**Kick-off: parcel aircraft for the rural delivery service**

Our delivery partner serves farms and clinics that have no runway and poor roads. It needs an uncrewed electric aircraft that takes off and lands vertically, cruises on a wing, and carries one small parcel per flight. We will build three a year.

What it must do:
- Carry 2 kg, in a parcel of up to 115 x 220 x 120 mm. One person changes the parcel without tools.
- Fly 50 km at 70 km/h, with two minutes of hover, and land with a fifth of its charge left.
- Weigh 10 kg ready to fly, without cargo.
- Give a full lift thrust of at least 1.6 times the loaded weight, for gusts.
- Take 2 g in turns and gusts, and full control deflection at 30 m/s.
- Survive a touch-down at 2 m/s with the lift cut, without damage.

What it must fit:
- The hangar bay allows 4.3 m of span, propellers included.
- Taken apart for transport, no part may be longer than 2.3 m, so that it lies in the partner's van.
- The supply is 44.4 V nominal, from 22.2 V packs that suit the partner's chargers.
- Ground crew must be able to cut power to all drives from outside, with the switch at least 120 mm outside every propeller disc in plan.

Where it works: outdoors, in light rain, and parked in full sun, which can heat a dark skin 45 K above the day it was built.

Who makes it: a small light-fabrication workshop. It can't lay up composite laminates, though it may buy finished stock, and three aircraft a year don't pay for hard moulds.

---

Positions are in mm: x toward the port wing tip, y aft, z up from the ground.

## What sizes the aircraft

My estimate is 12.75 kg empty and 14.75 kg loaded, so I size everything for 145 N of weight.

- Hover: 61 A x 44.4 V = 2.7 kW.
- Cruise: about 365 W, an estimate to be tested.
- Touch-down: about 7 g. The packs press on their tray with 2.75 kg x 7 x 9.81 = 189 N, and the cargo on its floor with 137 N. Each stringer under the tray then bends with 5,600 N mm / 200 mm³ = 28 MPa, against some 40 that birch plywood bears.
- One rotor alone on a boom: 63 N x 465 mm from the wing's joiner = 29.3 N m of twist.

## Lifting like a helicopter, cruising like a glider

| Option | Result at the brief's limits |
|---|---|
| Rotors only | 2.7 kW for 43 minutes is 1.94 kWh, or 12 kg of packs at 161 Wh/kg. Over the mass limit alone |
| Tail-sitter | Tips the parcel on end and stands 2 m tall in wind |
| Tilting rotors | Saves two motors, but every tilt joint carries 63 N and hover depends on it |
| **Four fixed lift rotors, two cruise propellers** | Dead weight in cruise, but no tilt joint in the lift path. Chosen |

A single cruise propeller at the nose would turn in front of the main switch, whose plug pulls forward. I put one on each wing tip, with the inboard blades rising against the tip vortex.

The wing has chords of 280 to 227. With about 0.89 m² it needs a lift coefficient of 145 / (231 Pa x 0.89) = 0.71 at 70 km/h.

## Keeping the rotors clear

The lift rotors are 470 across and 842 apart along each boom. The front disc ends 45 ahead of the wing and the rear one starts 55 behind it, so neither blows on it. Booms at x = 396 leave only 13 between the rear discs and the fuselage. Moving them out would lengthen the joiner.

The packs hold the centre of gravity at about y = 44, so the rotors' centre lies at 68. In balance the front pair reaches its limit first, when all four give 2 x 63 N x 842 / 445 = 238 N, or 1.64 times the weight. With their centre at 89 it would be 2 x 63 N x 842 / 466 = 228 N, or only 1.57. In cruise the weight hangs 17 behind the wing's quarter chord, which takes 145 N x 17 / 1,138 = 2 N at the tail.

The boom is a 20 x 1 tube of 7075. Full thrust bends it at the pylon's end with 63 N x 289 mm / 270 mm³ = 67 MPa. It needs a 38 x 12 slot for leads and two clocking holes in its top, which would cut the fibres of a carbon tube.

## Wings that come off

A 20 x 2 carbon joiner, 829 long, slides through sleeves in both wings and the fuselage. At 2 g a wing lifts 145 N, about 847 outboard of the root plate: 145 x 847 / 464 mm³ = 265 MPa. One M5 bolt per wing is tightened from inside, and a blind-mate plug joins the wiring.

A 6 mm pin 110 behind the joiner takes the twist: 29.3 N m / 0.110 m = 266 N. Film over ribs carries little twist, so the skin is 0.8 birch plywood with its grain at 45°. It shares the boom's twist with the cross-wound wing sleeve; alone it would see a shear of 29,300 / (2 x 6,400 mm² x 0.8) = 3 MPa.

## A fuselage without laminate

A printed shell 1.2 thick weighs 1.2 kg/m²; polycarbonate 0.5 thick weighs 0.6. The light sheet needs a frame, so plywood frames and longerons with carbon diagonals carry the loads.

In the sun, a one-piece flank would outgrow the plywood by 62e-6 x 45 x 1,600 = 4.5. The flanks therefore come in three lengths, on 2 mm sponge tape, with dry laps.

The cargo lies at y = 60 and the centre of gravity at about 44, so trim hardly changes without a parcel. The joiner's sleeve crosses above the box, which is lifted 8, slid aft 112 and then raised out.

## Landing on a spring

Stiff legs with 10 of give mean 2² / (2 x 0.010) = 200 m/s², or 20 g. A bent bow of 7075-T6, 5 thick, gives about 70. Each wheel then pushes with about 440 N: 440 x 178 / (52 x 5² / 6) = 361 MPa, and an estimated 440 MPa once the legs spread. The bends have an inner radius of 45, since the sheet is bent cold.

The tail stands on a sprung skid. Its spring starts at 14 x 1.42 = 20 N, above the standing load of 145 x 110 / 1,046 = 15 N, and ends at 148 N after 90.

## What each axis needs and gets

| Axis | Needs | Has |
|---|---|---|
| Front lift rotor | 0.99 N m in hover, 1.6 at full thrust | 1.2 rated, 1.8 peak; direct drive, two ball bearings |
| Tip propeller | Under 0.35 N m: 183 W above 5,070 rpm, where its 230 pitch matches 70 km/h | 0.4 rated, 0.7 peak |
| Aileron | 551 Pa x 0.0426 m² x 0.020 m = 0.47 N m at 30 m/s | 0.35 rated, 1.0 peak: for seconds only |
| Rudder | 0.35 N m by the same sum | As aileron |
| Elevator half | 0.16 N m | As aileron |

Servo arm and horn are both 16 long, so each surface follows its servo one to one.

## Pieces for three aircraft a year

| Family | Material and process | What it asks of the shape |
|---|---|---|
| Frames, longerons, floors, plain ribs, webs | Plywood, laser-cut | Flat parts that slot together; longerons bevelled on the router |
| Wing skins | 0.8 plywood, laser-cut, steamed | Gentle curves only |
| Flanks, bellies, hatch, leading edges | Polycarbonate, vacuum-formed and routed | Open shapes |
| Nose, tail, ailerons, nacelles, pods, pylons, fairings, cargo box, root and boom ribs, brackets | PA12, sintered | Openings for loose powder |
| Motor mounts, clamp caps | 6061-T6, milled | Two set-ups |
| Firewalls; backplates | 6061-T6, laser-cut; turned | Flat; round |
| Booms; axles; gear bow | 7075-T6, sawn and routed; turned; cut and bent | Constant stock |
| Power board | FR4, four copper layers | Coated against damp |

Motors, propellers, controllers, servos, packs, wheels, avionics, carbon tubes and spar caps are bought.

## Power and leads

Two 6S 10 Ah packs in series give 444 Wh. Current passes a 200 A fuse, a sensor and a 180 A arming plug to the power board. The plug sits under the nose and pulls forward.

All motors at their peak take 4 x 39 + 2 x 16 = 188 A for a second, 38 A more than a 150 A fuse is rated for. The packs give 10 Ah x 25 = 250 A, and the plugs carry 180 A without a limit of time. The main leads have 13.3 mm² of copper, which 188 A warms by (188 / 13.3)² x 0.0175 / 3.45 = 1 K a second.

Each lift controller sits beside its motor, with its fins in the rotor's air. Boom leads drop through the pylon; tip and aileron leads pass through the ribs. Two hoses join the pitot tube to its sensor.

## Assembly and service

The frame is slotted and bonded first, then tape, skins, gear and tail. Each wing is built on its spar web and each boom on the bench. Joiner, wings and booms follow, then electronics and propellers; the arming plug goes in last.

Three captive screws with folding rings hold the hatch. The skid, lift controllers, board and arming panel unscrew.

## Check against the brief

| Target | Verdict |
|---|---|
| 2 kg parcel, no tools | Met: 128 x 248 opening, 137 high, for 115 x 220 x 120; ring screws and straps |
| 50 km with reserve | Not shown, with almost nothing to spare: 0.8 x 444 = 355 Wh, and (355 - 90 Wh) / 365 W x 70 km/h = 51 km, but without transition, whose 172 A use up the last 4 Wh in 2 s. The packs must grow by what it takes, still to be worked out. At the same power, 8 Ah packs would end at 37 km. To be tested: if cruise proves to take over 370 W, the packs must be larger still |
| 10 kg empty | **Missed**: about 12.8 kg. The excess equals both packs, so trimming won't cure it. Question to the buyer: may it weigh that much, or should a smaller aircraft carry less, and less far? Until the answer comes, the model below stays over the limit |
| Thrust 1.6 x weight | 4 x 63 / 145 = 1.7 calculated, and 238 / 145 = 1.64 in balance; to be tested. Under 61.3 N a front rotor, it needs stronger motors or less mass |
| 2 g; full control at 30 m/s | To be tested by proof load. At 70 km/h 2 g takes a lift coefficient of 1.41, perhaps past the stall: the slowest speed for such a turn must be worked out |
| 2 m/s touch-down | To be tested; the bow should yield only at 45 J, against 36 J |
| Span 4.3 m | Met: 3.90 m over the propellers |
| 2.3 m taken apart | Met: fuselage 2.03 m, each wing about 1.8 m |
| 44.4 V, 22.2 V packs | Voltage met: 2 x 22.2 = 44.4 V. Question to the partner: do its chargers suit 6S packs of 10 Ah? If not, the packs must change |
| Switch 120 mm outside the discs | Met: about 145 mm |
| Rain and sun | Sealed hatch, drains and floating skins; to be tested |
| Three a year, no laminating or hard moulds | No laminating: met, as all carbon is bought stock. Moulds: not shown; the forms for the polycarbonate aren't in the model yet, and must be cut from wood or board |

Weak spots that stay open:
- Plywood, polycarbonate and nylon cost mass, and mass costs range.
- The rear blades pass the fuselage by 13. How far booms and blades swing has to be calculated; if that is too near, the booms must move out.
- Transition draws 172 A, close to the plugs' 180 A, and heats the leads, so it must be short; its longest time is yet to be set from motors and leads. One main fuse feeds all drives: if it opens in flight the aircraft falls. Before release it needs a second fused supply, which the model lacks.
- The pitot tube is only 40 ahead of the nose and reads low, so it is calibrated in flight.

design.py (build123d, millimetres) builds the pieces and their assembly, and ends with product, the parts list, where each made piece names the folder of its shop programs. Its other words: joins: how the copies of a body hold; cables: drawn only; order: each copy with the way it comes from, and how far; show: about six seconds of the product at work; carries: the load of its use; yearly: how many are made in a year; spec: the ratings, loads, sizes and flows of such a product; tools: tool points with their payload; balances: it walks, flies, swims or balances. Part 1 of 5:

FILE: design.py
"""A lift-plus-cruise delivery aircraft. x points to the port wing tip, y aft, z up."""

import math
from functools import cache
from typing import NamedTuple

from build123d import *


UP, DOWN, CENTRED = ((Align.CENTER, Align.CENTER, z) for z in (Align.MIN, Align.MAX, Align.CENTER))


# ---------------------------------------------------------------- lofted forms


class Hull(NamedTuple):
    """A streamlined body along y. Rows: y, half width, bottom, top. Fullness: 2 is an ellipse, 4 a rounded square."""

    rows: tuple
    fullness: float
    round_nose: bool = True

    def pace(self, y):
        """Stations crowd toward a round nose."""
        return math.sqrt(y - self.rows[0][0] + 1) if self.round_nose else y

    @cache
    def lines(self):
        return Edge.make_spline([Vector(row[1:]) for row in self.rows], parameters=[self.pace(row[0]) for row in self.rows]).geom_adaptor()

    def size(self, y, inset=0.0):
        """Half width, bottom and top at y, that far under the surface."""
        here, next_to = (self.lines().Value(self.pace(v)).Coord() for v in (y, y + 0.01))
        return [a + way * inset * math.hypot(1, (b - a) / 0.01) for a, b, way in zip(here, next_to, (-1, 1, -1))]

    def height(self, y, x, side, inset=0.0):
        """The z of the top (side 1) or the bottom (-1) at x, y."""
        half, bottom, top = self.size(y, inset)
        return (top + bottom) / 2 + side * (top - bottom) / 2 * (1 - (x / half) ** self.fullness) ** (1 / self.fullness)

    def width(self, y, z):
        """The x of the flank at y, z."""
        half, bottom, top = self.size(y)
        return half * (1 - abs((2 * z - top - bottom) / (top - bottom)) ** self.fullness) ** (1 / self.fullness)

    def ring(self, half, bottom, top):
        """Points x, z round a section, from its keel."""
        count, points = 48 if self.fullness > 3 else 20, []
        for k in range(count):
            across, up = math.sin(2 * math.pi * k / count), -math.cos(2 * math.pi * k / count)
            reach = (abs(across) ** self.fullness + abs(up) ** self.fullness) ** (-1 / self.fullness)
            points.append((half * reach * across, (top + bottom) / 2 + (top - bottom) / 2 * reach * up))
        return points

    @cache
    def solid(self, inset=0.0, start=None, end=None, count=18):
        first, last = (self.pace(self.rows[k][0] if y is None else y) for k, y in ((0, start), (-1, end)))
        paces = [first + (last - first) * k / (count - 1) for k in range(count)]
        stations = [p * p + self.rows[0][0] - 1 if self.round_nose else p for p in paces]
        return Solid.make_loft([Wire([loop([(x, y, z) for x, z in self.ring(*self.size(y, inset))])]) for y in stations])


class Aerofoil(NamedTuple):
    """A tapered panel with a NACA four-digit section: span along x, chord along y, the root's leading edge at the origin."""

    span: float
    root: float
    tip: float
    sweep: float
    thickness: float
    camber: float
    hinge: float
    edge: float

    def chord(self, x):
        return self.root + (self.tip - self.root) * x / self.span

    def point(self, x, share, side=0, inset=0.0):
        """At that share of the chord: on the upper face (side 1), the lower (-1) or the camber line (0)."""
        half = 5 * self.thickness * (0.2969 * share**0.5 - 0.126 * share - 0.3516 * share**2 + 0.2843 * share**3 - 0.1036 * share**4)
        arch = self.camber * (1 - ((share - 0.4) / (0.4 if share < 0.4 else 0.6)) ** 2)
        here = Vector(x, self.sweep * x / self.span + share * self.chord(x), (arch + side * half) * self.chord(x) + side * share * self.edge / 2)
        if not inset:
            return here
        along = (self.point(x, share + 1e-6, side) - here).normalized() if share else Vector(0, 0, side)
        return here + Vector(0, along.Z, -along.Y) * side * inset

    def share(self, x, y):
        return (y - self.point(x, 0).Y) / self.chord(x)

    def face_points(self, x, side, inset=0.0, end=1.0, start=0.0, count=20):
        return [self.point(x, (start**0.5 + (end**0.5 - start**0.5) * k / count) ** 2, side, inset) for k in range(count + 1)]

    def last_share(self, inset):
        """Where the room inside ends, ahead of the trailing edge."""
        return next(s / 100 for s in range(100, 0, -1) if self.point(self.span, s / 100, 1).Z - self.point(self.span, s / 100).Z > inset + 0.4)

    def section(self, x, inset=0.0):
        upper, lower = (self.face_points(x, side, inset, self.last_share(inset)) for side in (1, -1))
        return Wire([curve(upper[::-1] + lower[1:]), Edge.make_line(lower[-1], upper[-1])])

    @cache
    def solid(self, start, end, inset=0.0):
        return Solid.make_loft([self.section(start, inset), self.section(end, inset)], ruled=True)

    def nose(self, x):
        """The radius of the control surface's round nose."""
        return self.point(x, self.hinge, 1).Z - self.point(x, self.hinge).Z

    def ahead(self, x, noses, more=0.0):
        """The place that lies so many nose radii, and more, ahead of the hinge."""
        return x, self.point(x, self.hinge).Y - noses * self.nose(x) - more

    def flap(self, start, end, inset=0.0):
        """The body of the control surface."""
        sections = []
        for x in (start, end):
            shares = [self.hinge + (self.last_share(inset) - self.hinge) * k / 5 for k in range(6)]
            upper, lower = ([self.point(x, s, side, inset) for s in shares] for side in (1, -1))
            front = self.point(x, self.hinge) - Vector(0, self.nose(x) - inset, 0)
            sections.append(Wire([curve(upper), Edge.make_line(upper[-1], lower[-1]), curve(lower[::-1]), Edge.make_three_point_arc(lower[0], front, upper[0])]))
        return Solid.make_loft(sections, ruled=True)


class Control(NamedTuple):
    """A control surface: its panel, where that lies, its ends, its horn and hinges along the span, its travel, and the hinges that slide endwise."""

    panel: Aerofoil
    place: Location
    start: float
    end: float
    horn: float
    hinges: tuple
    travel: float
    side: int = -1
    sliding: tuple = ()

    def hinge_at(self, x):
        """On the hinge line, which is X; Y points aft and the horn toward -Z."""
        at, on = (self.panel.point(v, self.panel.hinge) for v in (x, x + 1))
        along = (on - at).normalized() * -self.side
        return Location(Plane(at, x_dir=along, z_dir=along.cross(Vector(0, 1, 0))))

    def link_at(self):
        """At the horn, tipped so that the servo lies flush with the skin."""
        skin = self.panel.point(self.horn, self.panel.hinge - (LINK - SERVO_L / 4) / self.panel.chord(self.horn), self.side)
        depth = abs(skin.Z - self.panel.point(self.horn, self.panel.hinge).Z) - SERVO_T / 2
        return self.hinge_at(self.horn) * Rot(math.degrees(math.asin(depth / (LINK - SERVO_L / 4))), 0, 0)


class Motor(NamedTuple):
    """An outrunner: bell diameter, height to the propeller's seat, stator diameter and height, shaft, tapped holes, and the radius of its leads."""

    bell: float
    height: float
    stator: float
    stack: float
    shaft: float
    stud: float
    feet: tuple
    leads: float
    prop_holes: tuple = ()


def curve(points):
    return Edge.make_spline([Vector(p) for p in points], parameters=list(range(len(points))))


def loop(points):
    return Edge.make_spline([Vector(p) for p in points], periodic=True, parameters=list(range(len(points) + 1)))


def block(x0, x1, y0, y1, z0, z1):
    return Solid.make_box(x1 - x0, y1 - y0, z1 - z0, Plane((x0, y0, z0)))


def rod(start, end, d):
    way = Vector(end) - Vector(start)
    return Solid.make_cylinder(d / 2, way.length, Plane(start, z_dir=way))


def prism(corners, z0=-60, z1=60):
    return Solid.extrude(Face(Wire.make_polygon([(x, y, z0) for x, y in corners])), (0, 0, z1 - z0))


def window(plane, width, height, radius, depth):
    """A pocket with round corners, from the plane along its normal."""
    with BuildPart() as pocket:
        with BuildSketch(plane):
            RectangleRounded(width, height, radius)
        extrude(amount=depth)
    return pocket.part


def less(shape, *tools):
    for tool in tools:
        shape = shape.cut(tool)
    return shape


def starboard(piece):
    return mirror(piece, Plane.YZ)


# ---------------------------------------------------------------- sizes

BOND = 0.15  # glue line
PLAY = 0.2  # round plugs and tabs
BORE_PLAY = 0.3  # round tubes in printed bores
LEAD_IN = 0.4  # chamfers of turned pieces
PLY = 3  # frames, floors and ribs
SHELL = 0.8  # wall of the printed stabilisers and control surfaces
FAIRING = 1.2  # wall of cowls and spinners, and of ribs in printed shells
COVER = 0.8  # wall of nose, tail deck, pods and wheel fairings
NACELLE_WALL = 1
FIN_SHELL = 0.9  # wall of the fin and of the tail cone
DRAIN = 4  # holes at the low points of nose, belly and tail cone
INSERTS = {4: (5.6, 8.1), 5: (6.4, 9.5)}  # thread: hole and length of the heat-set insert, whose knurl is 0.7 larger and melts in
TRAILING_EDGE = 1.15  # of the printed tail

# Fuselage
FUSELAGE = Hull((
    (-657, 60, 269, 273), (-645, 72, 254, 299), (-586, 92, 222, 353), (-513, 104, 195, 389), (-438, 113, 175, 414),
    (-280, 126, 157, 451), (-110, 135, 155, 469), (80, 142, 156, 467), (280, 147, 157, 448), (500, 148, 159, 421),
    (720, 138, 174, 395), (950, 110, 224, 375), (1120, 76, 296, 366), (1230, 50, 348, 357)), 3.8)
FUSELAGE_SKIN = 0.5
SKIN_INSIDE = Hull(FUSELAGE.rows, FUSELAGE.fullness + 0.02)  # a little fuller, as the sheet thins over the shoulders
SEAM = 80  # the flanks meet hatch and belly at this x, over the longerons
FRAME_Y = (-520, -100, 330, 720, 953)
FRAME_RING = (24, 18, 18, 18, 16)
NOSE_END, CONE_START = FRAME_Y[0] - PLY / 2 - BOND, FRAME_Y[4] + PLY / 2 + BOND
# The sheet grows 62e-6 a kelvin more than the frame. Flanks and belly therefore come in three lengths that float on sponge tape (shear modulus 0.05 MPa),
# each joggled under the one ahead in a dry lap. 45 K of sun close the laps by 2 at most and leave 0.3 MPa in sheets that buckle at 0.7 to 0.9
SKIN_JOINT_Y, SKIN_LAP, SKIN_GROWTH, SKIN_RAMP, SKIN_JOGGLE = [y - 6 for y in FRAME_Y[1:3]], 8, 2, 2, FUSELAGE_SKIN + 0.35
SKIN_TAPE, SKIN_GAP, SKIN_END = 2, 0.5, CONE_START - 1
LIMBER, DRAIN_Y = 12, ((-130,), (-20, 290), (350,))  # water passes the frames by a gap in the tape, and leaves each length of the belly
HATCH_SEAL, SEAL_FITTED = 4, 2.8  # one loop of foam on longerons and frames, so soft that the light hatch can squeeze it
HATCH_END = FRAME_Y[3] + PLY / 2 - SKIN_GAP
FORMER_Y, FORMER_H = FRAME_Y[0] + 4, 6  # a former between the rails holds the hatch's front edge down on the seal
END_WALL = 9  # chin and tail deck are bonded to the frame ahead of them by a wall so deep, and float on the tape behind it
LONGERON_T, LONGERON_H = 6, 8  # their outer edges are bevelled to the skin, so that both sides of a seam lie on wood
# A diagonal in each bay makes either side a truss: the two carry shear and the tail's twist, and the floors brace the front bays sideways
BRACE, BRACE_BORE, BRACE_LAP, BRACE_SHORT = 5, 4, 30, 7
BRACE_FRONT_END = (-1, -1, 1, 1)  # on the lower or the upper longeron: the weight of nose and tail pulls them
# Behind the wing a diagonal in each bay joins the upper longerons and takes the fin's side load; their stays hand it to the centre sleeve
TOP_BRACE_FRONT_END = {2: 1, 3: -1}  # bay: on the port or the starboard longeron
GUSSET_ENDS, GUSSET_WIDTHS, GUSSET_DROP = (3, 35), (8, 28), 11  # from frame and longeron; the diagonals lie on the gussets, under the hatch's rails
GUSSET_TAB, GUSSET_TAB_AT, GUSSET_LUG, MORTISE = 14, 25, 16, (16.5, PLY + 0.6)  # a tenon, bedded in thickened epoxy in a routed mortise of the longeron's lug
STAY_W, STAY_EYE, STAY_SHORT = 6, 32, 5  # a stay's two bars, its eye, and its start behind the front wing frame
RAIL_X, RAIL_H = SEAM - LONGERON_T / 2 - 0.3 - PLY / 2, 13  # the hatch's rails
TONGUE_L, TONGUE_H, TONGUE_DROP = 10, 7, 17  # their tongues in the nose frame, and how far they lie under the rails' edge
HATCH_SCREW_Y = [y - 12 for y in FRAME_Y[1:4]]  # three captive screws hold the hatch; their folding rings turn them and lift it
BRIDGE_H, BRIDGE_SEAT, BRIDGE_WEB, BRIDGE_BOSS, HATCH_HOLE = 13, 9, 2, 19, 15
HATCH_SCREW_L, HATCH_THREAD, KEEPER = 14, 5.5, (7, 3, 1.5)  # the screw is thin in the shank, and a keeper in the bridge closes behind its thread
CHIN_END, CHIN_LAP, CHIN_T = -350, 8, 1  # the belly's first length is printed
CHIN_OPENING, PANEL_LAP = (70, -512, -366), 8  # width and ends; a screwed panel with the well for arming plug and switch covers it
PANEL_SCREWS = [(x, y) for x in (-39.5, 39.5) for y in (-498, -378)]
FLOOR_Z, DECK_Z = 222, 330  # middle planes of the floors and of the avionics deck
TAB, TRAY_TAB_X, FLOOR_TAB_X, DECK_TAB_X = 24, 56, 22, 40
STRINGER_X, STRINGER_H, TENON_Z, TENON_H = (72, SEAM), 20, 214, 6  # under battery tray and cargo floor
DECK_W, DECK_STRINGER_L = 126, FRAME_Y[3] - FRAME_Y[2] - PLY - 2  # a length of the diagonals' tube under each edge of the deck keeps the autopilot steady
ROOT_PLATE_X, ROOT_TAB_Z = 100, 385  # plates that carry the wing's sleeve
PITOT_Y, PITOT_Z, PITOT_D, PITOT_L = -697, 298, 4, 80  # so close to the nose, it is calibrated in flight against the satellite receiver

# Load and equipment
BATTERY, BATTERY_Y = (64, 165, 57), -425  # puts the centre of gravity at y = 44, 24 ahead of the rotors' centre
BATTERY_STRAP_Y = (BATTERY_Y - 45, BATTERY_Y + 45)
CARGO, CARGO_Y = (140, 260, 140), 60
LID_T, CARGO_RIB, CARGO_EAR = 1.5, 6, (84, 22, 3)
CLEAT = (100, 8, 6)  # one ahead of the box and one behind it
CARGO_STRAP_Y = (CARGO_Y - 70, CARGO_Y + 70)
STRAP_W, STRAP_T = 20, 1.2
BOARD_W, BOARD_L, BOARD_T, BOARD_Y = 124, 104, 1.5, -172
STANDOFF_M = 3  # both threads, major diameter
STANDOFF_PITCH = 0.5  # thread pitch
STANDOFF_L = 10  # length of the hexagon, the height that it gives
STANDOFF_STUD = 6  # stud length
STANDOFF_AF = 5.5  # width across flats
STANDOFF_DEPTH = 6  # female thread depth
BOARD_HOLES = [(x * (BOARD_W / 2 - 5), y * (BOARD_L / 2 - 5)) for x in (-1, 1) for y in (-1, 1)]
BOARD_INLETS, LUG_L, LUG_T, LUG_D = ((-14, -43), (14, -43)), 28, 2, 10  # plus and minus: the lugs are screwed from above on terminals that are pressed into the board
TERMINAL, TERMINAL_THREAD, TERMINAL_PIN, TERMINAL_HOLE = (13, 13, 9), 7.5, (1.6, 3.5), 1.5  # a pin's diagonal and length
TERMINAL_PINS = [(2.54 * x, 2.54 * y) for x in range(-2, 3) for y in range(-2, 3)]
LUG_WASHER, LUG_COVER, LUG_COVER_FOOT = (11, 5.3, 1.2), (48, 38, 21), 2
BOARD_OUTLETS = [(side * 51, y) for side in (1, -1) for y in (-28, -8, 10)]  # front lift, rear lift, tip
BOARD_FUSES = [(math.copysign(29.4, x), y) for x, y in BOARD_OUTLETS]  # the pegs of their fuse holders
BOARD_SERVICE_X, BOARD_SERVICE_Y = 22, 45  # 5 V to port, the servo regulator's supply to starboard
QS10, QS10_PLUG, QS10_NOSE, QS10_PITCH, SEAT_WALL = (30, 38, 19), 22, 12, 20, 1.5  # the socket; the plug's body and nose
ARMING_Y, ARMING_Z = -414, 187  # under the nose, 145 outside the rotors' discs and 125 below them; the plug pulls forward
WELL_W, WELL_ENDS, WELL_ROOF = 64, (-510, ARMING_Y + 2), 199
SWITCH_Y, SWITCH_D, SWITCH_L = -492, 12, 15
PACK_PLUG_X, FUSE_Y, FUSE = 55, -298, (58, 18, 16)
STAND_H, STAND_FOOT, STAND_SCREW = 52, 2, 26  # the pack sockets stand high enough for their leads to bend
SENSOR, SENSOR_Y, AIRSPEED_X, AIRSPEED = (34, 22, 14), -320, 87, (24, 18, 10)
REGULATOR, REGULATOR_AT = (30, 52, 14), (-46, 385)
AUTOPILOT, AUTOPILOT_Y, DAMPER = (44, 84, 16), 410, (12, 12, 5)
GNSS_Y, RADIO_AT, RECEIVER_AT = 660, (48, 540), (-48, 540)
FLOOR_TOP, DECK_TOP = FLOOR_Z + PLY / 2, DECK_Z + PLY / 2

# Wing
WING_SKIN = 0.8
WING = Aerofoil(span=1595, root=280, tip=227, sweep=111, thickness=0.125, camber=0.03, hinge=0.75, edge=2 * WING_SKIN + BOND)
WING_ROOT, DROOP, INCIDENCE = (150, -90, 409), 1, 2
WING_AT = Location(WING_ROOT) * Rot(0, DROOP, 0) * Rot(-INCIDENCE, 0, 0)
CORE = WING_SKIN + BOND
# The leading edge's strip is light in colour and too tightly curved to buckle: 30 K leave 4.3 MPa in it, which its 11 wide laps pass to the skins
NOSE_SKIN = 0.8  # both skins lap on its joggled flanges; the joggles are filled before painting
JOGGLE, SKIN_START, LAP_END, NOSE_STEP, NOSE_TILT = 0.011, 0.02, 0.06, 0.07, 7  # shares of the chord, and the camber line's angle there
WING_STRINGER, WING_STRINGER_H = 0.48, 8  # it halves the upper skin's panels outboard of the boom
SHROUD = 0.6  # fixed skins end so many nose radii ahead of a hinge
SPAR, CAP_W, CAP_T, WEB_T = 0.25, 10, 2, 2  # share of the chord, caps and webs
DOUBLER_RISE = 0.1  # the caps slope with the skin, so the rear doubler lies higher than the web and the front one lower
RIB_X = (460, 668, 877, 1110, 1345, 1578)
ROOT_RIB, ROOT_RIB_WEB, TIP_PLUG = 10, 3, WING.span - RIB_X[-1] - PLY / 2 - BOND
SPAR_START, SPAR_END = ROOT_RIB + 0.5, RIB_X[-1] - PLY / 2 - 0.5
WEB_START, WEB_END = 4, RIB_X[-1] - PLY / 2 - BOND  # the webs are let into the root rib and butt against the tip rib
JOINER_Y, JOINER_Z, JOINER_D, JOINER_WALL, JOINER_END, SLEEVE_D = 24, 411, 20, 2, 415, 22
# Wing bolt, connector and incidence pin lie parallel to the joiner. A closed trunk takes the wing's twist from pin and sleeve to the root plate
WING_BOLT_AT, WING_PLUG_AT, WING_PIN_AT = (-48, 412), (70, 409), (134, 406)
TRUNK_D, TRUNK_WALL, TRUNK_SPIGOT, WING_BOLT_POST, WING_BOLT_L = (26, 13), 1.5, 11, 11, 60
WING_PIN_D, WING_PIN_L, WING_PIN_LEAD = 6, 32, 1.5
WING_PLUG, WING_SOCKET, WING_SOCKET_NOSE = (14, 44, 12), (18, 40, 9), 7  # lengths from the joint
SOCKET_FLANGE, SOCKET_SUNK, SOCKET_SCREW = (58, 12, 2), 6, 25

# Booms and lift pods; a pod's origin is where the motor's axis meets the boom's, and its tail points to the wing
BOOM_X, BOOM_Z, BOOM_D, BOOM_WALL = 396, 380, 20, 1
ROTOR_Y, ROTOR_PITCH = 68, 842
BOOM_SHORT = 22  # the tube ends this far from each motor's axis
BOOM_L, CLOCKING_D = ROTOR_PITCH - 2 * BOOM_SHORT, 3.1
BUSH_WALL, KEY_STEP, KEY_Z = 1.2, 1, (6, 11.5)  # bushes guard the leads at every edge of the tube, and the one in its slot keys it to the pylon
PYLON_Y, PYLON_D, PYLON_FIN_Y = (-107, 200), 25, (-70, 188)
PYLON_BOLTS = [(x, y) for y in (-35, 92) for x in (-14.5, 14.5)]
PYLON_SEAT = 6  # the screws' heads bear this far above the boom's axis
PYLON_RELIEFS, PYLON_WALL = ((-95, -50), (107, 175)), 1.1  # the bore is wider between its lands
PORT_Y, PORT_L, PORT_W = 61, 38, 12  # the leads' way from wing to boom
BOOM_RIB_X, BOOM_RIB_W, BOOM_RIB_WALL = BOOM_X - WING_ROOT[0], 44, 2
POD = Hull(((-46, 2, -9, -5), (-37, 22, -31, 12), (-10, 39, -48, 28), (24, 41, -49, 37), (58, 34, -43, 39), (92, 20, -25, 34), (126, 2, 13, 19)), 2.2)
LIFT_MOTOR = Motor(57, 36, 50, 20, 4, 4, ((12.5, 0), (-12.5, 0), (0, 12.5), (0, -12.5)), 22, ((6, 0), (-6, 0)))
MOTOR_FOOT = 4
MOUNT_Z, MOUNT_T, MOUNT_R, MOUNT_HOLE = -17, 4, 18, 11
CLAMP_Y, CLAMP_L, CLAMP_W, CLAMP_GAP, CLAMP_SCREW_X, CLAMP_TOP, CLAMP_EAR, CLAMP_CROWN = 34, 16, 38, 1.5, 14.5, 14, 6, 22
POD_SCREW_X, MOUNT_W = 24.5, 58
ESC = (22, 44, 10)
LIFT_ESC, LIFT_ESC_Y, LIFT_ESC_FINS = (CLAMP_W, 26, 8), 44, (20, 18)  # screwed under the mount, its fins in the rotor's air
LIFT_ESC_SCREWS, MOUNT_END = [(x, 47) for x in (CLAMP_SCREW_X, -CLAMP_SCREW_X)], 52
LIFT_ANGLE, FOLD_R, HUB_T, HUB_BAR = 45, 26, 9, 4
LIFT_BLADE, LIFT_PITCH = ((29, 10, 4), (38, 14, 4), (50, 33, 4.5), (72, 35, 4), (120, 30, 3), (180, 22, 2), (235, 14, 1)), 229  # radius, chord, thickness

# Tip drives; a nacelle's origin lies on its axis at y = 0
NACELLE_AT = Location((1782, 0, 376))
COWL_Y, COWL_R, COWL_LIP, COWL_LAP = (-32, 17), 30.5, 22.5, 8
NACELLE = Hull(((COWL_Y[1], COWL_R, -COWL_R, COWL_R), (50, 31, -31, 31), (120, 27, -27, 26), (200, 16, -18, 13), (251, 4, -10, -1)), 2, False)
NACELLE_BLEND = ((0.01, 1.5), (0.05, 4), (0.14, 7), (0.3, 10), (0.5, 10), (0.7, 9), (0.85, 6), (0.94, 2))  # share of the chord, and the reach of the fillet to the wing
TIP_MOTOR = Motor(42, 40, 35, 20, 6, 23, ((12.5, 0), (-12.5, 0), (0, 9.5), (0, -9.5)), 23)
FIREWALL_Y, FIREWALL_T, FIREWALL_R, FIREWALL_SCREW_R = COWL_Y[1] - COWL_LAP, 2, 28.5, 24.5  # its rear face
VENT, GROMMET_LIP = (14, 7), 1  # slots in the firewall for cooling air and the motor's leads
COWL_SCREW_ANGLES = (-22, 22)  # from the keel
TIP_SHELF_Z, TIP_ESC_Y = -10, 52
SPINNER_R, SPINNER_L, SPINNER_SCREW_R, SPINNER_SEAT = 25, 54, 15, 15
BACKPLATE_T, BACKPLATE_RIM, TIP_HUB_D, TIP_HUB_T = 4, 2, 18, 9
TIP_ANGLE = 25
TIP_BLADE, TIP_PITCH = ((5, 10, 4), (26, 12, 4), (45, 21, 4), (70, 26, 3.5), (100, 25, 3), (130, 21, 2), (155, 13, 1.5), (168, 6, 0.8)), 230

# Tail
STAB = Aerofoil(span=340, root=222, tip=170, sweep=49, thickness=0.12, camber=0, hinge=0.74, edge=TRAILING_EDGE)
STAB_ROOT = (80, 1109, 359)
STAB_AT = Location(STAB_ROOT) * Rot(-3, 0, 0)
FIN = Aerofoil(span=364, root=324, tip=194, sweep=157, thickness=0.09, camber=0, hinge=0.72, edge=TRAILING_EDGE)
FIN_AT = Location((0, 960, 380)) * Rot(0, -90, 0)
TAIL_TUBE_D, STAB_TUBE_Y, STAB_TUBE_END, FIN_TUBE_Y, FIN_TUBE_ENDS = 10, 52, 213, 122, (-80, 213)  # in each panel's own sizes
TAIL_RIB_X = (115, 212, 280)
STAB_TONGUE_Y, FIN_TONGUE_Y, TAIL_TONGUE, TAIL_LEAD, TAIL_SEAT = 110, 190, (18, 14, 6), 1.5, 5.5
STAB_LEAD_Y, FIN_LEAD_Y, LEAD_HOLE = 82, 155, 10
CONE_RING_Y, CONE_RING = 1100, 7  # a ring stiffens the cone ahead of the stabiliser
# The skid is a sprung leg that two screws hold in the tail cone. Its spring starts at 20 N, above the standing load of 15 N, gives 148 N and takes 7.5 J
# at the end of its stroke; a touch-down at 2 m/s with the throttle cut brings it about 6 J
SKID_Y, SKID_STROKE, SKID_W, SKID_BORE, SKID_PLAY = 980, 90, 8, 6, 0.5
SKID_SHOE, SKID_SOLE, SKID_GUIDE, SKID_PISTON = 22, 6, 48, 14  # heights
SKID_WIRE, SKID_SPRING_D, SKID_COILS, SKID_SPRING_L, SKID_SPRING_FREE = 2, 18, 28, 166, 180
BARREL_D, BARREL_BORE, BARREL_TOP, SKID_SEAT_Z, SKID_FLANGE, SKID_SCREW_X = 22, SKID_SPRING_D + 1, 270, 226, 3, 17
SKID_GUIDE_Z = SKID_SHOE + SKID_STROKE
SKID_PISTON_Z = SKID_GUIDE_Z + SKID_GUIDE
SKID_SPRING_Z = SKID_PISTON_Z + SKID_PISTON
SKID_TUBE_L = SKID_SPRING_Z - 3 - SKID_SOLE

# Control surfaces
AILERON_GAP, BAY_CORNER = 2.5, 1.5  # the nylon aileron grows along the span more than the wing does
AILERON = Control(WING, WING_AT, 880, WING.span - AILERON_GAP, 1215, (1185,), 20, sliding=(920, 1550))
AILERON_JOINT = (AILERON.start + AILERON.end) / 2
ELEVATOR = Control(STAB, STAB_AT, 1.5, STAB.span, 78, (25, 170, 315), 25)
RUDDER = Control(FIN, FIN_AT, 2, FIN.span, 36, (20, 180, 335), 25, side=1)
LINK, LEVER, LEVER_T = 70, 16, 2.5
SERVO_L, SERVO_T, SERVO_H, SERVO_AXIS, SERVO_FACE = 30, 10, 35, 7, -5
SERVO_LUGS, SERVO_LUG_T = ((-14, -10.5), (-14, 26.5)), 2
WELL_X, WELL_Y, WELL_LEAD_Y = (-41, 3), (-LINK - 15.5, -LINK + 31.5), -11.5
BALL_W, BALL_D, SOCKET_L, PUSHROD_L = 5, 4.8, 16, 50
HINGE_D, HINGE_FIXED, HINGE_MOVING = 3.1, 22, 15
HINGE_LUG, HINGE_PIN, HINGE_FLOAT = (3, 5.2), (2, 18), 2.5  # sliding hinges: the lug's width and height, its pin, and the room to either side

# Landing gear
# 14.75 kg at 2 m/s with the throttle cut bring the bow 36 J: 72 of stroke, 7 g and 440 MPa on slippery ground. It yields at 45 J
GEAR_Y, GEAR_Z, GEAR_W, GEAR_ANKLE_W, GEAR_T = -66, 152, 52, 32, 5
GEAR_KNEE, GEAR_ANKLE, GEAR_SLOPE, GEAR_TOE, GEAR_CORNER = 88, 206, 31, 13, 8  # the bends end clear of the ears and of the axle's seat
GEAR_BEND = 9 * GEAR_T  # inner radius: wide, since 7075-T6 is bent cold
GEAR_BOLTS, GEAR_EAR, GEAR_BLEND, GEAR_HOLE = [(x, y) for x in (-62, 62) for y in (-24, 24)], 24, 8, 9  # ears make up for the holes' width
GEAR_RUBBER, GEAR_SQUEEZED, GEAR_SPACER_D, GEAR_RUBBER_BORE = 5, 4, 8, 7.7  # the bow rocks between rubber washers, which also damp it
GEAR_BOSS, GEAR_RIB, GEAR_BLOCK_H, GEAR_LUG_Z = 14, 3, 18, 188
WHEEL_X, WHEEL_D, WHEEL_W, AXLE_D = 240, 90, 24, 8
AXLE_AF, AXLE_STUD, AXLE_PITCH, CLIP_D, CLIP_T = 13, 16, 1.25, 6, 0.7
JOURNAL_D, RELIEF_D, RELIEF_L, CLIP_GROOVE = AXLE_D - 0.05, 6.4, 2.5, CLIP_T + 0.05
AXLE_HEX = WHEEL_X - WHEEL_W / 2 - 0.3 - GEAR_ANKLE - GEAR_T / 2
AXLE_GROOVE = AXLE_HEX + WHEEL_W + 0.6
AXLE_L = AXLE_GROOVE + 2.5
PANT = Hull(((-122, 2, 48, 54), (-117, 16, 29, 76), (-104, 26, 15, 94), (-84, 30, 10, 104), (-58, 29, 14, 105), (-28, 23, 28, 100), (5, 15, 45, 92), (42, 8, 61, 85), (78, 1, 76, 79)), 2)
PANT_SCREW_Y = 11.5


# ---------------------------------------------------------------- fuselage

UNDER_SKIN, UNDER_HATCH = FUSELAGE_SKIN + SKIN_TAPE, FUSELAGE_SKIN + BOND
LONGERON_X = (SEAM - LONGERON_T / 2, SEAM + LONGERON_T / 2)


def longeron_edge(y, side, x=SEAM):
    return FUSELAGE.height(y, x, side, UNDER_SKIN)


def longeron_back(y, side):
    """Its square edge, toward the fuselage's middle."""
    return longeron_edge(y, side) - side * LONGERON_H


def brace_ends(bay):
    """y and z of the front and the rear end."""
    ends = ((FRAME_Y[bay] + BRACE_SHORT, BRACE_FRONT_END[bay]), (FRAME_Y[bay + 1] - BRACE_SHORT, -BRACE_FRONT_END[bay]))
    return [Vector(y, longeron_back(y, side) - side * BRACE) for y, side in ends]


def brace_length(bay):
    front, rear = brace_ends(bay)
    return round((rear - front).length)


def gusset_places(bay):
    """At the front and the rear end of a top diagonal, where frame and longeron cross: X runs along the longeron into the bay, and Y inboard."""
    hand, (front, rear) = TOP_BRACE_FRONT_END[bay], (Vector(0, y, longeron_back(y, 1) - GUSSET_DROP) for y in FRAME_Y[bay:bay + 2])
    up = Vector(1, 0, 0).cross(rear - front)
    return [Location(Plane(at + Vector(way * hand * SEAM, 0, 0), x_dir=(rear - front) * way, z_dir=up * hand)) for at, way in ((front, 1), (rear, -1))]


def top_brace_ends(bay):
    lift = TOP_BRACE_FRONT_END[bay] * (PLY / 2 + BOND + BRACE / 2)
    return [(place * Pos(BRACE_SHORT, LONGERON_T, lift)).position for place in gusset_places(bay)]


def top_brace_length(bay):
    front, rear = top_brace_ends(bay)
    return round((rear - front).length)


def rail_edge(y):
    return FUSELAGE.height(y, RAIL_X + PLY / 2, 1, UNDER_HATCH)


def bridge_z(y):
    """Where a bridge of the hatch lies on its lug."""
    return round(FUSELAGE.size(y)[2]) - BRIDGE_H


def former_plane():
    """Square to the hatch at its crown; Z runs forward."""
    crown, ahead = (Vector(0, y, FUSELAGE.size(y, UNDER_HATCH)[2]) for y in (FORMER_Y, FORMER_Y - 1))
    return Plane(crown, x_dir=(1, 0, 0), z_dir=ahead - crown)


TONGUE_TOP = rail_edge(NOSE_END) - TONGUE_DROP


def skin_ends(length):
    """The y at which the front (0), middle (1) or rear (2) length of the skin starts and ends."""
    cuts = [y - SKIN_RAMP - SKIN_GROWTH for y in SKIN_JOINT_Y]
    return [FUSELAGE.rows[1][0], *[y - SKIN_LAP for y in cuts]][length], [*cuts, SKIN_END][length]


@cache
def skin_body(length, inset, run_on):
    """The fuselage along one length of the skin, that far under its surface, with the joggle."""
    (start, end), hull = skin_ends(length), SKIN_INSIDE if inset else FUSELAGE
    if not length:
        return hull.solid(inset, start + 6 * inset, end + run_on)
    joint = SKIN_JOINT_Y[length - 1]
    ring = lambda y, depth: Wire([loop([(x, y, z) for x, z in hull.ring(*hull.size(y, depth))])])
    flange, body = hull.solid(inset + SKIN_JOGGLE, start - run_on, joint - SKIN_RAMP, 3), hull.solid(inset, joint, end + run_on, 14)
    ramp = Solid.make_loft([ring(joint - SKIN_RAMP, inset + SKIN_JOGGLE), ring(joint, inset)], ruled=True)
    faces = ShapeList(face for part in (flange, ramp, body) for face in part.faces())
    ends = faces.filter_by(GeomType.PLANE).sort_by(Axis.Y)
    return Solid(Shell([ends[0], *faces.filter_by(GeomType.PLANE, reverse=True), ends[-1]]))


def skin_panel(length, region):
    """One length of the skin within a region."""
    with BuildPart() as panel:
        add(skin_body(length, 0, 2))
        add(region, mode=Mode.INTERSECT)
        add(skin_body(length, FUSELAGE_SKIN, 4), mode=Mode.SUBTRACT)
    return panel.part


def on_longeron(side, xs, ends, outer, inner):
    """A strip along the port upper (1) or lower (-1) longeron, between two depths under the fuselage's surface."""
    edge = lambda x, inset: lambda y: FUSELAGE.height(y, x, side, inset)
    return Solid.make_loft([flat_at(Plane.YZ, x) * strip(edge(x, outer), edge(x, inner), *ends) for x in xs], ruled=True)


def on_frame(number, outer, inner):
    """A strip round a frame, which butts against those on the longerons."""
    ends = FRAME_Y[number] - PLY / 2, FRAME_Y[number] + PLY / 2
    return less(FUSELAGE.solid(outer + 0.1, *ends, 2), FUSELAGE.solid(inner - 0.1, *ends, 2))


def make_skin_tape():
    """All its strips are drawn as one"""
    (inner, outer), (front, rear), waist, depths = LONGERON_X, LONGERON_ENDS, 300, (FUSELAGE_SKIN - 0.1, UNDER_SKIN)
    port = [on_longeron(side, LONGERON_X, LONGERON_ENDS, *depths) for side in (1, -1)]
    with BuildPart() as tape:
        add([on_frame(number, *depths) for number in range(len(FRAME_Y))])
        add([block(*xs, front - 1, rear + 1, 0, 600) for xs in ((inner, outer), (-outer, -inner))], mode=Mode.SUBTRACT)
        add(block(-LIMBER / 2, LIMBER / 2, FRAME_Y[0] + PLY, rear + 1, 0, waist), mode=Mode.SUBTRACT)
        add(port + [piece.mirror(Plane.YZ) for piece in port])
        add(block(-SEAM - 0.4, SEAM + 0.4, front - 1, FRAME_Y[3] + PLY / 2 + 2, waist, 600), mode=Mode.SUBTRACT)  # the hatch's seal lies here
    return tape.part


def make_hatch_seal():
    """Drawn squeezed, as it is fitted; hatch and seat spring apart by what it overlaps them."""
    outer, inner = FUSELAGE_SKIN - (SEAL_FITTED - SKIN_TAPE) / 3, LONGERON_X[0]
    port = on_longeron(1, (inner, SEAM + 0.3), (LONGERON_ENDS[0], FRAME_Y[3] + PLY / 2), outer, outer + SEAL_FITTED)
    with BuildPart() as seal:
        add([on_frame(number, outer, outer + SEAL_FITTED) for number in (0, 3)])
        add(block(-inner, inner, -600, 800, 300, 600), mode=Mode.INTERSECT)
        add([port, port.mirror(Plane.YZ)])
    return seal.part


def trunk_outline(more=0.0):
    """Round sleeve and incidence pin, in y and z."""
    centres, radii = (Vector(JOINER_Y, JOINER_Z), Vector(WING_PIN_AT)), [d / 2 + more for d in TRUNK_D]
    along = centres[1] - centres[0]
    turn = math.degrees(math.acos((radii[0] - radii[1]) / along.length))
    (a, b, c), (d, e, f) = ([centre + along.normalized().rotate(Axis.Z, angle) * radius for angle in angles]
                            for centre, radius, angles in zip(centres, radii, ((turn, 180, -turn), (-turn, 0, turn))))
    with BuildSketch() as outline:
        with BuildLine():
            ThreePointArc(a, b, c)
            Line(c, d)
            ThreePointArc(d, e, f)
            Line(f, a)
        make_face()
    return outline.sketch


def flank_openings():
    """For the root fairing's trunk and its post, in y and z."""
    return [trunk_outline(0.5), Pos(WING_BOLT_AT) * Circle(WING_BOLT_POST / 2 + 0.5, mode=Mode.PRIVATE)]


@cache
def flank(length):
    with BuildPart() as skin:
        add(skin_panel(length, block(SEAM, 200, *skin_ends(length), 0, 600)))
        if length == 1:
            with BuildSketch(Plane.YZ.offset(SEAM + 20)):
                add(flank_openings())
            extrude(amount=60, mode=Mode.SUBTRACT)
    return skin.part


def make_port_front_flank():
    return flank(0)


def make_port_flank():
    return flank(1)


def make_port_rear_flank():
    return flank(2)


def make_starboard_front_flank():
    return starboard(flank(0))


def make_starboard_flank():
    return starboard(flank(1))


def make_starboard_rear_flank():
    return starboard(flank(2))


def belly_holes(length):
    """x, y and diameter: the drains, and the holes for the gear block's bosses."""
    return [(0, y, DRAIN) for y in DRAIN_Y[length]] + [(x, GEAR_Y + y, GEAR_BOSS + 2) for x, y in GEAR_BOLTS if length == 1]


def belly(length):
    start, end = skin_ends(length)
    with BuildPart() as skin:
        add(skin_panel(length, block(SKIN_GAP - SEAM, SEAM - SKIN_GAP, max(start, CHIN_END + BOND), end, 100, 290)))
        with BuildSketch(Plane.XY.offset(GEAR_Z - 10)):
            for x, y, d in belly_holes(length):
                with Locations((x, y)):
                    Circle(d / 2)
        extrude(amount=30, mode=Mode.SUBTRACT)
    return skin.part


def make_front_belly():
    return belly(0)


def make_belly():
    return belly(1)


def make_rear_belly():
    return belly(2)


def socket_seat(start):
    """A sleeve for a QS10 socket whose mouth is at the origin, and the room in it; a ledge stops the socket, and its leads pass."""
    length, width, height = QS10
    sleeve = window(Plane.YZ.offset(start), width + 2 * (BOND + SEAT_WALL), height + 2 * (BOND + SEAT_WALL), 3, length + SEAT_WALL - start)
    return sleeve, [window(Plane.YZ, width + 2 * BOND, height + 2 * BOND, 1.5, length), window(Plane.YZ, width - 4, height - 4, 1.5, length + 2 * SEAT_WALL)]


ARMING_AT = Location(Plane((0, ARMING_Y, ARMING_Z), x_dir=(0, 1, 0), z_dir=(0, 0, 1)))


def belly_sheet(half, outer, inner, start, end):
    """A piece of the belly between two depths under its surface."""
    sections = []
    for y in (start + (end - start) * k / 4 for k in range(5)):
        below, above = ([(half * k / 10, y, FUSELAGE.height(y, abs(half * k / 10), -1, inset)) for k in range(-10, 11)] for inset in (outer, inner))
        sections.append(Wire([curve(below), Edge.make_line(below[-1], above[-1]), curve(above[::-1]), Edge.make_line(above[0], below[0])]))
    return Solid.make_loft(sections)


def on_belly(x, y):
    """On the belly's surface, with Z pointing out of it."""
    here, across, along = (Vector(u, v, FUSELAGE.height(v, abs(u), -1)) for u, v in ((x, y), (x + 0.1, y), (x, y + 0.1)))
    return Location(Plane(here, z_dir=(along - here).cross(across - here)))


def make_chin():
    (width, front, rear), inner, wall = CHIN_OPENING, LONGERON_X[0] - 3, FRAME_Y[0] + PLY / 2 + BOND
    with BuildPart() as chin:
        add(belly_sheet(SEAM - SKIN_GAP, 0, CHIN_T, NOSE_END + BOND, CHIN_END))
        add(belly_sheet(STRINGER_X[0] - PLY, CHIN_T / 2, END_WALL, wall, wall + FAIRING))
        add(belly_sheet(inner, UNDER_HATCH, UNDER_HATCH + CHIN_T, CHIN_END - 6, CHIN_END + CHIN_LAP))  # the belly is glued on this lap
        add([on_belly(x, y) * rod((0, 0, -CHIN_T / 2), (0, 0, -10), 7) for x, y in PANEL_SCREWS])
        add([on_belly(x, y) * rod((0, 0, 1), (0, 0, -11), 2.3) for x, y in PANEL_SCREWS], mode=Mode.SUBTRACT)
        with BuildSketch():
            with Locations((0, (front + rear) / 2)):
                RectangleRounded(width, rear - front, 8)
        extrude(amount=WELL_ROOF + 10, mode=Mode.SUBTRACT)
    return chin.part


PANEL_OUT = FAIRING + 0.05


def make_arming_panel():
    """It comes off with socket and switch, whose leads end in lugs and a plug."""
    (width, start, end), (front, rear) = CHIN_OPENING, WELL_ENDS
    well = lambda wall: window(Plane.XY.offset(WELL_ROOF + wall).shift_origin((0, (front + rear) / 2, WELL_ROOF + wall)), WELL_W + 2 * wall, rear - front + 2 * wall, 6 + wall, -50)
    sleeve, room = socket_seat(rear - ARMING_Y)
    with BuildPart() as panel:
        add(belly_sheet(width / 2 + PANEL_LAP + 1, -PANEL_OUT, FAIRING - PANEL_OUT, start - PANEL_LAP, end + PANEL_LAP))
        add(well(FAIRING).intersect(FUSELAGE.solid(-PANEL_OUT / 2, start - PANEL_LAP, end, 5))[0])
        add(ARMING_AT * sleeve)
        add([well(0), *[ARMING_AT * cut for cut in room]], mode=Mode.SUBTRACT)
        add(rod((0, SWITCH_Y, WELL_ROOF - 1), (0, SWITCH_Y, WELL_ROOF + 3), SWITCH_D + PLAY), mode=Mode.SUBTRACT)
        add([on_belly(x, y) * rod((0, 0, 3), (0, 0, -1), 3.2) for x, y in PANEL_SCREWS], mode=Mode.SUBTRACT)
    return panel.part

def make_socket_stand():
    """Its socket's mouth is at the origin and its foot toward +X; it is open toward +Z, where the leads turn."""
    length, width, height = QS10
    (sleeve, room), foot, back = socket_seat(length / 2), length + STAND_H, -height / 2 - BOND - SEAT_WALL
    with BuildPart() as stand:
        add(sleeve)
        add(room, mode=Mode.SUBTRACT)
        add(block(length + 1, foot, 1 - width / 2, width / 2 - 1, back, back + SEAT_WALL))
        add(block(length + 1, foot, -SEAT_WALL / 2, SEAT_WALL / 2, back, -back))
        with BuildSketch(Plane.YZ.offset(foot)):
            RectangleRounded(2 * STAND_SCREW + 10, -2 * back, 6)
            with Locations((STAND_SCREW, 0), (-STAND_SCREW, 0)):
                Circle(1.7, mode=Mode.SUBTRACT)
            with Locations((QS10_PITCH / 2, 0), (-QS10_PITCH / 2, 0)):
                Circle(6, mode=Mode.SUBTRACT)
        extrude(amount=-STAND_FOOT)
    return stand.part


def make_hatch():
    with BuildPart() as hatch:
        add(FUSELAGE.solid(0, NOSE_END - 8, HATCH_END + 8, 28))
        add(block(SKIN_GAP - SEAM, SEAM - SKIN_GAP, NOSE_END + SKIN_GAP, HATCH_END, 320, 600), mode=Mode.INTERSECT)
        add(FUSELAGE.solid(FUSELAGE_SKIN, NOSE_END - 8, HATCH_END + 8, 28), mode=Mode.SUBTRACT)
        with BuildSketch(Plane.XY.offset(320)):
            with Locations(*[(0, y) for y in HATCH_SCREW_Y]):
                Circle(HATCH_HOLE / 2)
        extrude(amount=200, mode=Mode.SUBTRACT)
    return hatch.part


def bridge(number):
    """A cross bar between the hatch's rails, with a sunk seat for the screw, and under it the room into which its thread rises."""
    y = HATCH_SCREW_Y[number]
    with BuildPart() as bar:
        with BuildSketch(Plane.XY.offset(bridge_z(y))):
            with Locations((0, y)):
                Rectangle(2 * (RAIL_X - PLY / 2 - BOND), PLY)
                Circle(BRIDGE_BOSS / 2)
                with GridLocations(2 * (RAIL_X - PLY - BOND), 1, 2, 1):  # pads for the glue
                    Rectangle(PLY, 12)
        extrude(amount=BRIDGE_H + 5)
        add(FUSELAGE.solid(UNDER_HATCH, y - 14, y + 14, 4), mode=Mode.INTERSECT)
        add(rod((0, y, bridge_z(y) + BRIDGE_SEAT), (0, y, 600), HATCH_HOLE), mode=Mode.SUBTRACT)
        add(rod((0, y, 0), (0, y, 600), 4.8), mode=Mode.SUBTRACT)
        add(rod((0, y, 0), (0, y, bridge_z(y) + BRIDGE_SEAT - BRIDGE_WEB), KEEPER[0] + BORE_PLAY), mode=Mode.SUBTRACT)
    return bar.part


def make_front_bridge():
    return bridge(0)


def make_middle_bridge():
    return bridge(1)


def make_rear_bridge():
    return bridge(2)


def make_hatch_lug():
    back = FRAME_Y[1] - PLY / 2 - BOND - HATCH_SCREW_Y[0]
    with BuildPart() as lug:
        with BuildSketch():
            Polygon((-16, back), (-16, back - 2), (-5, -3), (5, -3), (16, back - 2), (16, back), align=None)
            Circle(6.5)
        extrude(amount=-10)
        Hole(INSERTS[4][0] / 2)
    return lug.part


def make_tail_deck():
    start, inner = FRAME_Y[3] + PLY / 2 + BOND, LONGERON_X[0] - 0.5
    wall = less(block(-inner, inner, start - 1, start + FAIRING, 300, 600), FUSELAGE.solid(END_WALL, start - 3, start + 5, 3))
    with BuildPart() as deck:
        add(FUSELAGE.solid(0, start - 8, SKIN_END + 8))
        add(block(SKIN_GAP - SEAM, SEAM - SKIN_GAP, start, SKIN_END, 320, 600), mode=Mode.INTERSECT)
        add(less(FUSELAGE.solid(COVER, start - 2, SKIN_END + 2), wall), mode=Mode.SUBTRACT)
    return deck.part


def make_nose():
    inner, tip = SEAM - BOND - COVER, FUSELAGE.rows[0][0]
    room = FUSELAGE.solid(COVER, tip + 3, NOSE_END + 4).intersect(block(-inner, inner, tip, NOSE_END - 2, 0, 600))[0]
    with BuildPart() as nose:
        add(FUSELAGE.solid(0, None, NOSE_END + 8))
        add(block(BOND - SEAM, SEAM - BOND, tip - 5, NOSE_END, 0, 600), mode=Mode.INTERSECT)
        add(less(room, rod((0, tip, PITOT_Z), (0, PITOT_Y + PITOT_L - 8, PITOT_Z), 9)), mode=Mode.SUBTRACT)
        add(block(0.4 - inner, inner - 0.4, NOSE_END - 3, NOSE_END + 1, FLOOR_Z, TONGUE_TOP + 1), mode=Mode.SUBTRACT)
        add(rod((0, NOSE_END - 2 - DRAIN, 0), (0, NOSE_END - 2 - DRAIN, FLOOR_Z), DRAIN), mode=Mode.SUBTRACT)
        with BuildSketch(Plane.YZ):  # the side walls are only rims for the flanks
            Polygon((-612, 268), (-534, 232), (-534, 348), (-575, 326), (-612, 294), align=None)
        extrude(amount=SEAM, both=True, mode=Mode.SUBTRACT)
        add(rod((0, PITOT_Y, PITOT_Z), (0, PITOT_Y + PITOT_L, PITOT_Z), PITOT_D + BORE_PLAY), mode=Mode.SUBTRACT)
    return nose.part


def frame(number, shelves=(), stringers=(), root_plates=False):
    """A ring frame, flat. shelves: the height of each cross bar and the x of the tabs that it takes; stringers: the x of their tenons."""
    y, ring = FRAME_Y[number], FRAME_RING[number]
    faces = (y - PLY / 2, y + PLY / 2)
    (w0, b0, t0), (w1, b1, t1) = (FUSELAGE.size(v, UNDER_SKIN) for v in faces)
    half, bottom, top = min(w0, w1), max(b0, b1), min(t0, t1)
    with BuildSketch() as opening:
        add(Face(Wire([loop(FUSELAGE.ring(half - ring, bottom + ring, top - ring))])))
        with Locations(*[(0, z) for z, _ in shelves] or [(0, 0)]):
            Rectangle(2 * half, 16, mode=Mode.SUBTRACT)
        if stringers:
            with Locations((0, TENON_Z)):
                Rectangle(2 * half, TENON_H + 12, mode=Mode.SUBTRACT)
        if root_plates:
            with Locations(*[(side * (ROOT_PLATE_X + 32), ROOT_TAB_Z + 20) for side in (1, -1)]):
                RectangleRounded(80, 80, 8, mode=Mode.SUBTRACT)
    with BuildPart() as plate:
        with BuildSketch():
            add(Face(Wire([loop(FUSELAGE.ring(half, bottom, top))])))
            add([face for face in opening.faces() if face.area > 500], mode=Mode.SUBTRACT)
            for side, end, align in ((1, min, Align.MIN), (-1, max, Align.MAX)):
                seat = end(longeron_back(v, side) for v in faces) - side * BOND
                with Locations((SEAM, seat), (-SEAM, seat)):
                    Rectangle(LONGERON_T + PLAY, 50, align=(Align.CENTER, align), mode=Mode.SUBTRACT)
            if number < 3:  # notches for the hatch's rails; the nose frame has slots, in which their tongues hook
                seat, height = (min(map(rail_edge, faces)) - RAIL_H - 1, 50) if number else (TONGUE_TOP - TONGUE_H - 3, TONGUE_H + 3.3)
                with Locations((RAIL_X, seat), (-RAIL_X, seat)):
                    Rectangle(PLY + 1, height, align=(Align.CENTER, Align.MIN), mode=Mode.SUBTRACT)
            for z, tabs in shelves:
                with Locations(*[(side * x, z) for x in tabs for side in (1, -1)]):
                    Rectangle(TAB + PLAY, PLY + PLAY, mode=Mode.SUBTRACT)
            for x in stringers:
                with Locations((x, TENON_Z), (-x, TENON_Z)):
                    Rectangle(PLY + PLAY, TENON_H + PLAY, mode=Mode.SUBTRACT)
            if root_plates:
                with Locations((ROOT_PLATE_X, ROOT_TAB_Z), (-ROOT_PLATE_X, ROOT_TAB_Z)):
                    Rectangle(PLY + PLAY, TAB + PLAY, mode=Mode.SUBTRACT)
        extrude(amount=PLY / 2, both=True)
    return plate.part


def make_nose_frame():
    return frame(0, [(FLOOR_Z, [TRAY_TAB_X])], STRINGER_X[:1])


def make_front_wing_frame():
    return frame(1, [(FLOOR_Z, [TRAY_TAB_X, FLOOR_TAB_X])], STRINGER_X, root_plates=True)


def make_rear_wing_frame():
    return frame(2, [(FLOOR_Z, [FLOOR_TAB_X]), (DECK_Z, [DECK_TAB_X])], STRINGER_X[1:], root_plates=True)


def make_deck_frame():
    return frame(3, [(DECK_Z, [DECK_TAB_X])])


def make_tail_frame():
    return frame(4)


def side_view(edge, start, end):
    return [(y, edge(y)) for y in (start + (end - start) * (k / 40) ** 1.3 for k in range(41))]


def strip(outer_edge, inner_edge, start, end):
    """An outline that follows the fuselage's side view."""
    outer, inner = (side_view(edge, start, end) for edge in (outer_edge, inner_edge))
    return Wire([curve(outer), Edge.make_line(outer[-1], inner[-1]), curve(inner[::-1]), Edge.make_line(inner[0], outer[0])])


LONGERON_ENDS = (FRAME_Y[0] - PLY / 2, FRAME_Y[4] + PLY / 2)


def longeron_lugs(side):
    """Corners of the gussets that the diagonals lap on; the one over the landing gear has a flat top."""
    lugs, root = [], lambda y: (y, longeron_back(y, side) + side * 2)
    for bay, front_end in enumerate(BRACE_FRONT_END):
        way = 1 if front_end == side else -1
        near, far = brace_ends(bay)[::way]
        y, lap = FRAME_Y[bay + (way < 0)] + way * (PLY / 2 + PLAY), near + (far - near).normalized() * BRACE_LAP
        top = [(y, near.Y - side * BRACE), (lap.X, lap.Y - side * BRACE)]
        if (bay, side) == (1, -1):
            top = [(y, GEAR_LUG_Z), (GEAR_Y + GEAR_BOLTS[-1][1] + GEAR_BOSS / 2, GEAR_LUG_Z)]
        lugs.append([root(y), *top, root(top[-1][0] + way * BRACE_LAP / 2), root(top[-1][0])])
    return lugs


@cache
def longeron(side):
    """The port one, flat: X is y, Y is z, and Z runs outboard."""
    faces = [Pos(0, 0, x - SEAM) * strip(lambda y: longeron_edge(y, side, x), lambda y: longeron_back(y, side), *LONGERON_ENDS) for x in LONGERON_X]
    with BuildPart() as piece:
        add(Solid.make_loft(faces, ruled=True))
        add([prism(corners, -LONGERON_T / 2, LONGERON_T / 2) for corners in longeron_lugs(side)])
    return piece.part


def upper_longeron(hand):
    """Flat as the port one (hand 1), with the stay to the centre sleeve and the mortises for its own side's gussets."""
    eye, root = Vector(JOINER_Y, JOINER_Z), lambda y: Vector(y, longeron_back(y, 1) + 2)
    with BuildPart() as piece:
        add(longeron(1))
        with BuildSketch():
            for y in (FRAME_Y[1] + STAY_SHORT, JOINER_Y):
                SlotCenterPoint((eye + root(y)) / 2, root(y), STAY_W)
            with Locations(eye):
                Circle(STAY_EYE / 2)
                Circle((SLEEVE_D + BORE_PLAY) / 2, mode=Mode.SUBTRACT)
            for bay, front_end in TOP_BRACE_FRONT_END.items():
                if front_end != hand:  # a lug for the rear gusset; a front one sits in the side diagonal's
                    near, far = FRAME_Y[bay + 1] - PLY / 2 - PLAY, FRAME_Y[bay + 1] - GUSSET_ENDS[1] - PLY
                    Polygon(root(near), root(far - BRACE_LAP / 3), *[(y, longeron_back(y, 1) - GUSSET_LUG) for y in (far, near)], align=None)
        extrude(amount=LONGERON_T / 2, both=True)
        with BuildSketch():
            for bay, front_end in TOP_BRACE_FRONT_END.items():
                mortise = Plane(gusset_places(bay)[front_end != hand] * Pos(GUSSET_TAB_AT, 0, 0))
                with Locations((mortise.origin.Y, mortise.origin.Z)):
                    SlotOverall(*MORTISE, rotation=math.degrees(math.atan(mortise.x_dir.Z / mortise.x_dir.Y)))
        extrude(amount=LONGERON_T, both=True, mode=Mode.SUBTRACT)
    return piece.part


def make_port_upper_longeron():
    return upper_longeron(1)


def make_port_lower_longeron():
    return longeron(-1)


def make_starboard_upper_longeron():
    return mirror(upper_longeron(-1), Plane.XY)


def make_starboard_lower_longeron():
    return mirror(longeron(-1), Plane.XY)


def make_corner_gusset():
    (near, far), shoulder = GUSSET_ENDS, LONGERON_T / 2 + BOND
    with BuildPart() as gusset:
        with BuildSketch() as outline:
            Polygon((near, shoulder), (far, shoulder), (far, GUSSET_WIDTHS[1]), (near, GUSSET_WIDTHS[0]), align=None)
            with Locations((GUSSET_TAB_AT, shoulder)):
                Rectangle(GUSSET_TAB, LONGERON_T, align=(Align.CENTER, Align.MAX))
            chamfer(outline.vertices().group_by(Axis.Y)[0], 1)
        extrude(amount=PLY / 2, both=True)
    return gusset.part


def make_hatch_rail():
    front, low = FRAME_Y[0] + PLY / 2 + 0.5, TONGUE_TOP - TONGUE_H
    within = lambda y: (y, rail_edge(y) - RAIL_H / 2)
    with BuildPart() as rail:
        with BuildSketch():
            add(Face(strip(rail_edge, lambda y: rail_edge(y) - RAIL_H, front, FRAME_Y[3] - PLY / 2 - 0.5)))
            Polygon((front - TONGUE_L, low), (front + 10, low), within(front + 40), within(front), (front, TONGUE_TOP),
                    (front - TONGUE_L + 3, TONGUE_TOP), (front - TONGUE_L, TONGUE_TOP - 2), align=None)
            for y in range(-450, 680, 40):  # lightening, but not at the bridges
                if min(abs(y - at) for at in HATCH_SCREW_Y) > 25:
                    SlotCenterPoint(within(y), within(y + 13), 5, mode=Mode.SUBTRACT)
        extrude(amount=PLY / 2, both=True)
    return rail.part


def make_hatch_former():
    plane, span = former_plane(), 2 * (RAIL_X - PLY / 2 - BOND)
    hull = plane.to_local_coords(section(FUSELAGE.solid(UNDER_HATCH, FORMER_Y - 4, FORMER_Y + 20, 4), plane))
    with BuildPart() as former:
        with BuildSketch():
            add(hull)
            add(Pos(0, -FORMER_H) * hull, mode=Mode.SUBTRACT)
            with GridLocations(span, 1, 2, 1):  # feet for the glue, as deep as the rails
                Rectangle(2 * FORMER_H, 60)
            add(Pos(0, -RAIL_H) * hull, mode=Mode.SUBTRACT)
            add(hull, mode=Mode.INTERSECT)
            Rectangle(span, 60, mode=Mode.INTERSECT)
        extrude(amount=-PLY)
    return former.part


def floor_outline(bay, width, tab_x):
    """A floor between two frames, with two tabs into each."""
    front, rear = FRAME_Y[bay], FRAME_Y[bay + 1]
    with BuildSketch() as outline:
        with Locations((0, (front + rear) / 2)):
            Rectangle(width, rear - front - PLY - PLAY)
            with Locations((tab_x, 0), (-tab_x, 0)):
                Rectangle(TAB, rear - front + PLY - PLAY)
    return outline.sketch


def stringer(bay, front_end):
    """A beam on edge under a floor, with a tenon into each frame. front_end: its lower edge there, as distance from the frame and z."""
    front, rear, top = FRAME_Y[bay] + (PLY + PLAY) / 2, FRAME_Y[bay + 1] - (PLY + PLAY) / 2, FLOOR_Z - (PLY + PLAY) / 2
    with BuildPart() as beam:
        with BuildSketch():
            Polygon(*[(front + y, z) for y, z in front_end], (front + 100, top - STRINGER_H), (rear, top - STRINGER_H), (rear, top), (front, top), align=None)
            with Locations(((front + rear) / 2, TENON_Z)):
                Rectangle(rear - front + 2 * PLY, TENON_H)
        extrude(amount=PLY / 2, both=True)
    return beam.part


def make_tray_stringer():
    return stringer(0, [(0, TENON_Z - TENON_H), (30, FLOOR_Z - PLY / 2 - STRINGER_H)])


def make_floor_stringer():
    """Its foot stands on the lower longeron's gusset, over the landing gear."""
    foot = GEAR_LUG_Z + 0.05
    return stringer(1, [(0, foot), (GEAR_Y + GEAR_W / 2 - FRAME_Y[1], foot)])


def make_battery_tray():
    with BuildPart() as tray:
        with BuildSketch():
            add(floor_outline(0, 150, TRAY_TAB_X))
            with Locations(*[(side * PACK_PLUG_X, FUSE_Y - side * QS10_PITCH / 2 + y) for side in (1, -1) for y in (STAND_SCREW, -STAND_SCREW)]):
                Circle(1.7, mode=Mode.SUBTRACT)
            with Locations((-SENSOR[0], SENSOR_Y)):  # the plus lead, with its lug, goes down from the current sensor to the arming socket
                RectangleRounded(24, 18, 6, mode=Mode.SUBTRACT)
            with Locations((0, FUSE_Y + 37)):  # and comes up to the board
                RectangleRounded(76, 50, 10, mode=Mode.SUBTRACT)
            with Locations(*[(side * (BATTERY[0] + 2), y) for side in (1, -1) for y in BATTERY_STRAP_Y]):
                Rectangle(4, STRAP_W + 2, mode=Mode.SUBTRACT)
            with Locations((0, BATTERY_Y)):
                with GridLocations(BATTERY[0], 70, 2, 2):
                    RectangleRounded(38, 54, 8, mode=Mode.SUBTRACT)
            with Locations((0, BOARD_Y)):
                RectangleRounded(98, 104, 12, mode=Mode.SUBTRACT)
                with Locations(*BOARD_HOLES):
                    Circle(1.7, mode=Mode.SUBTRACT)
        extrude(amount=PLY / 2, both=True)
    return tray.part
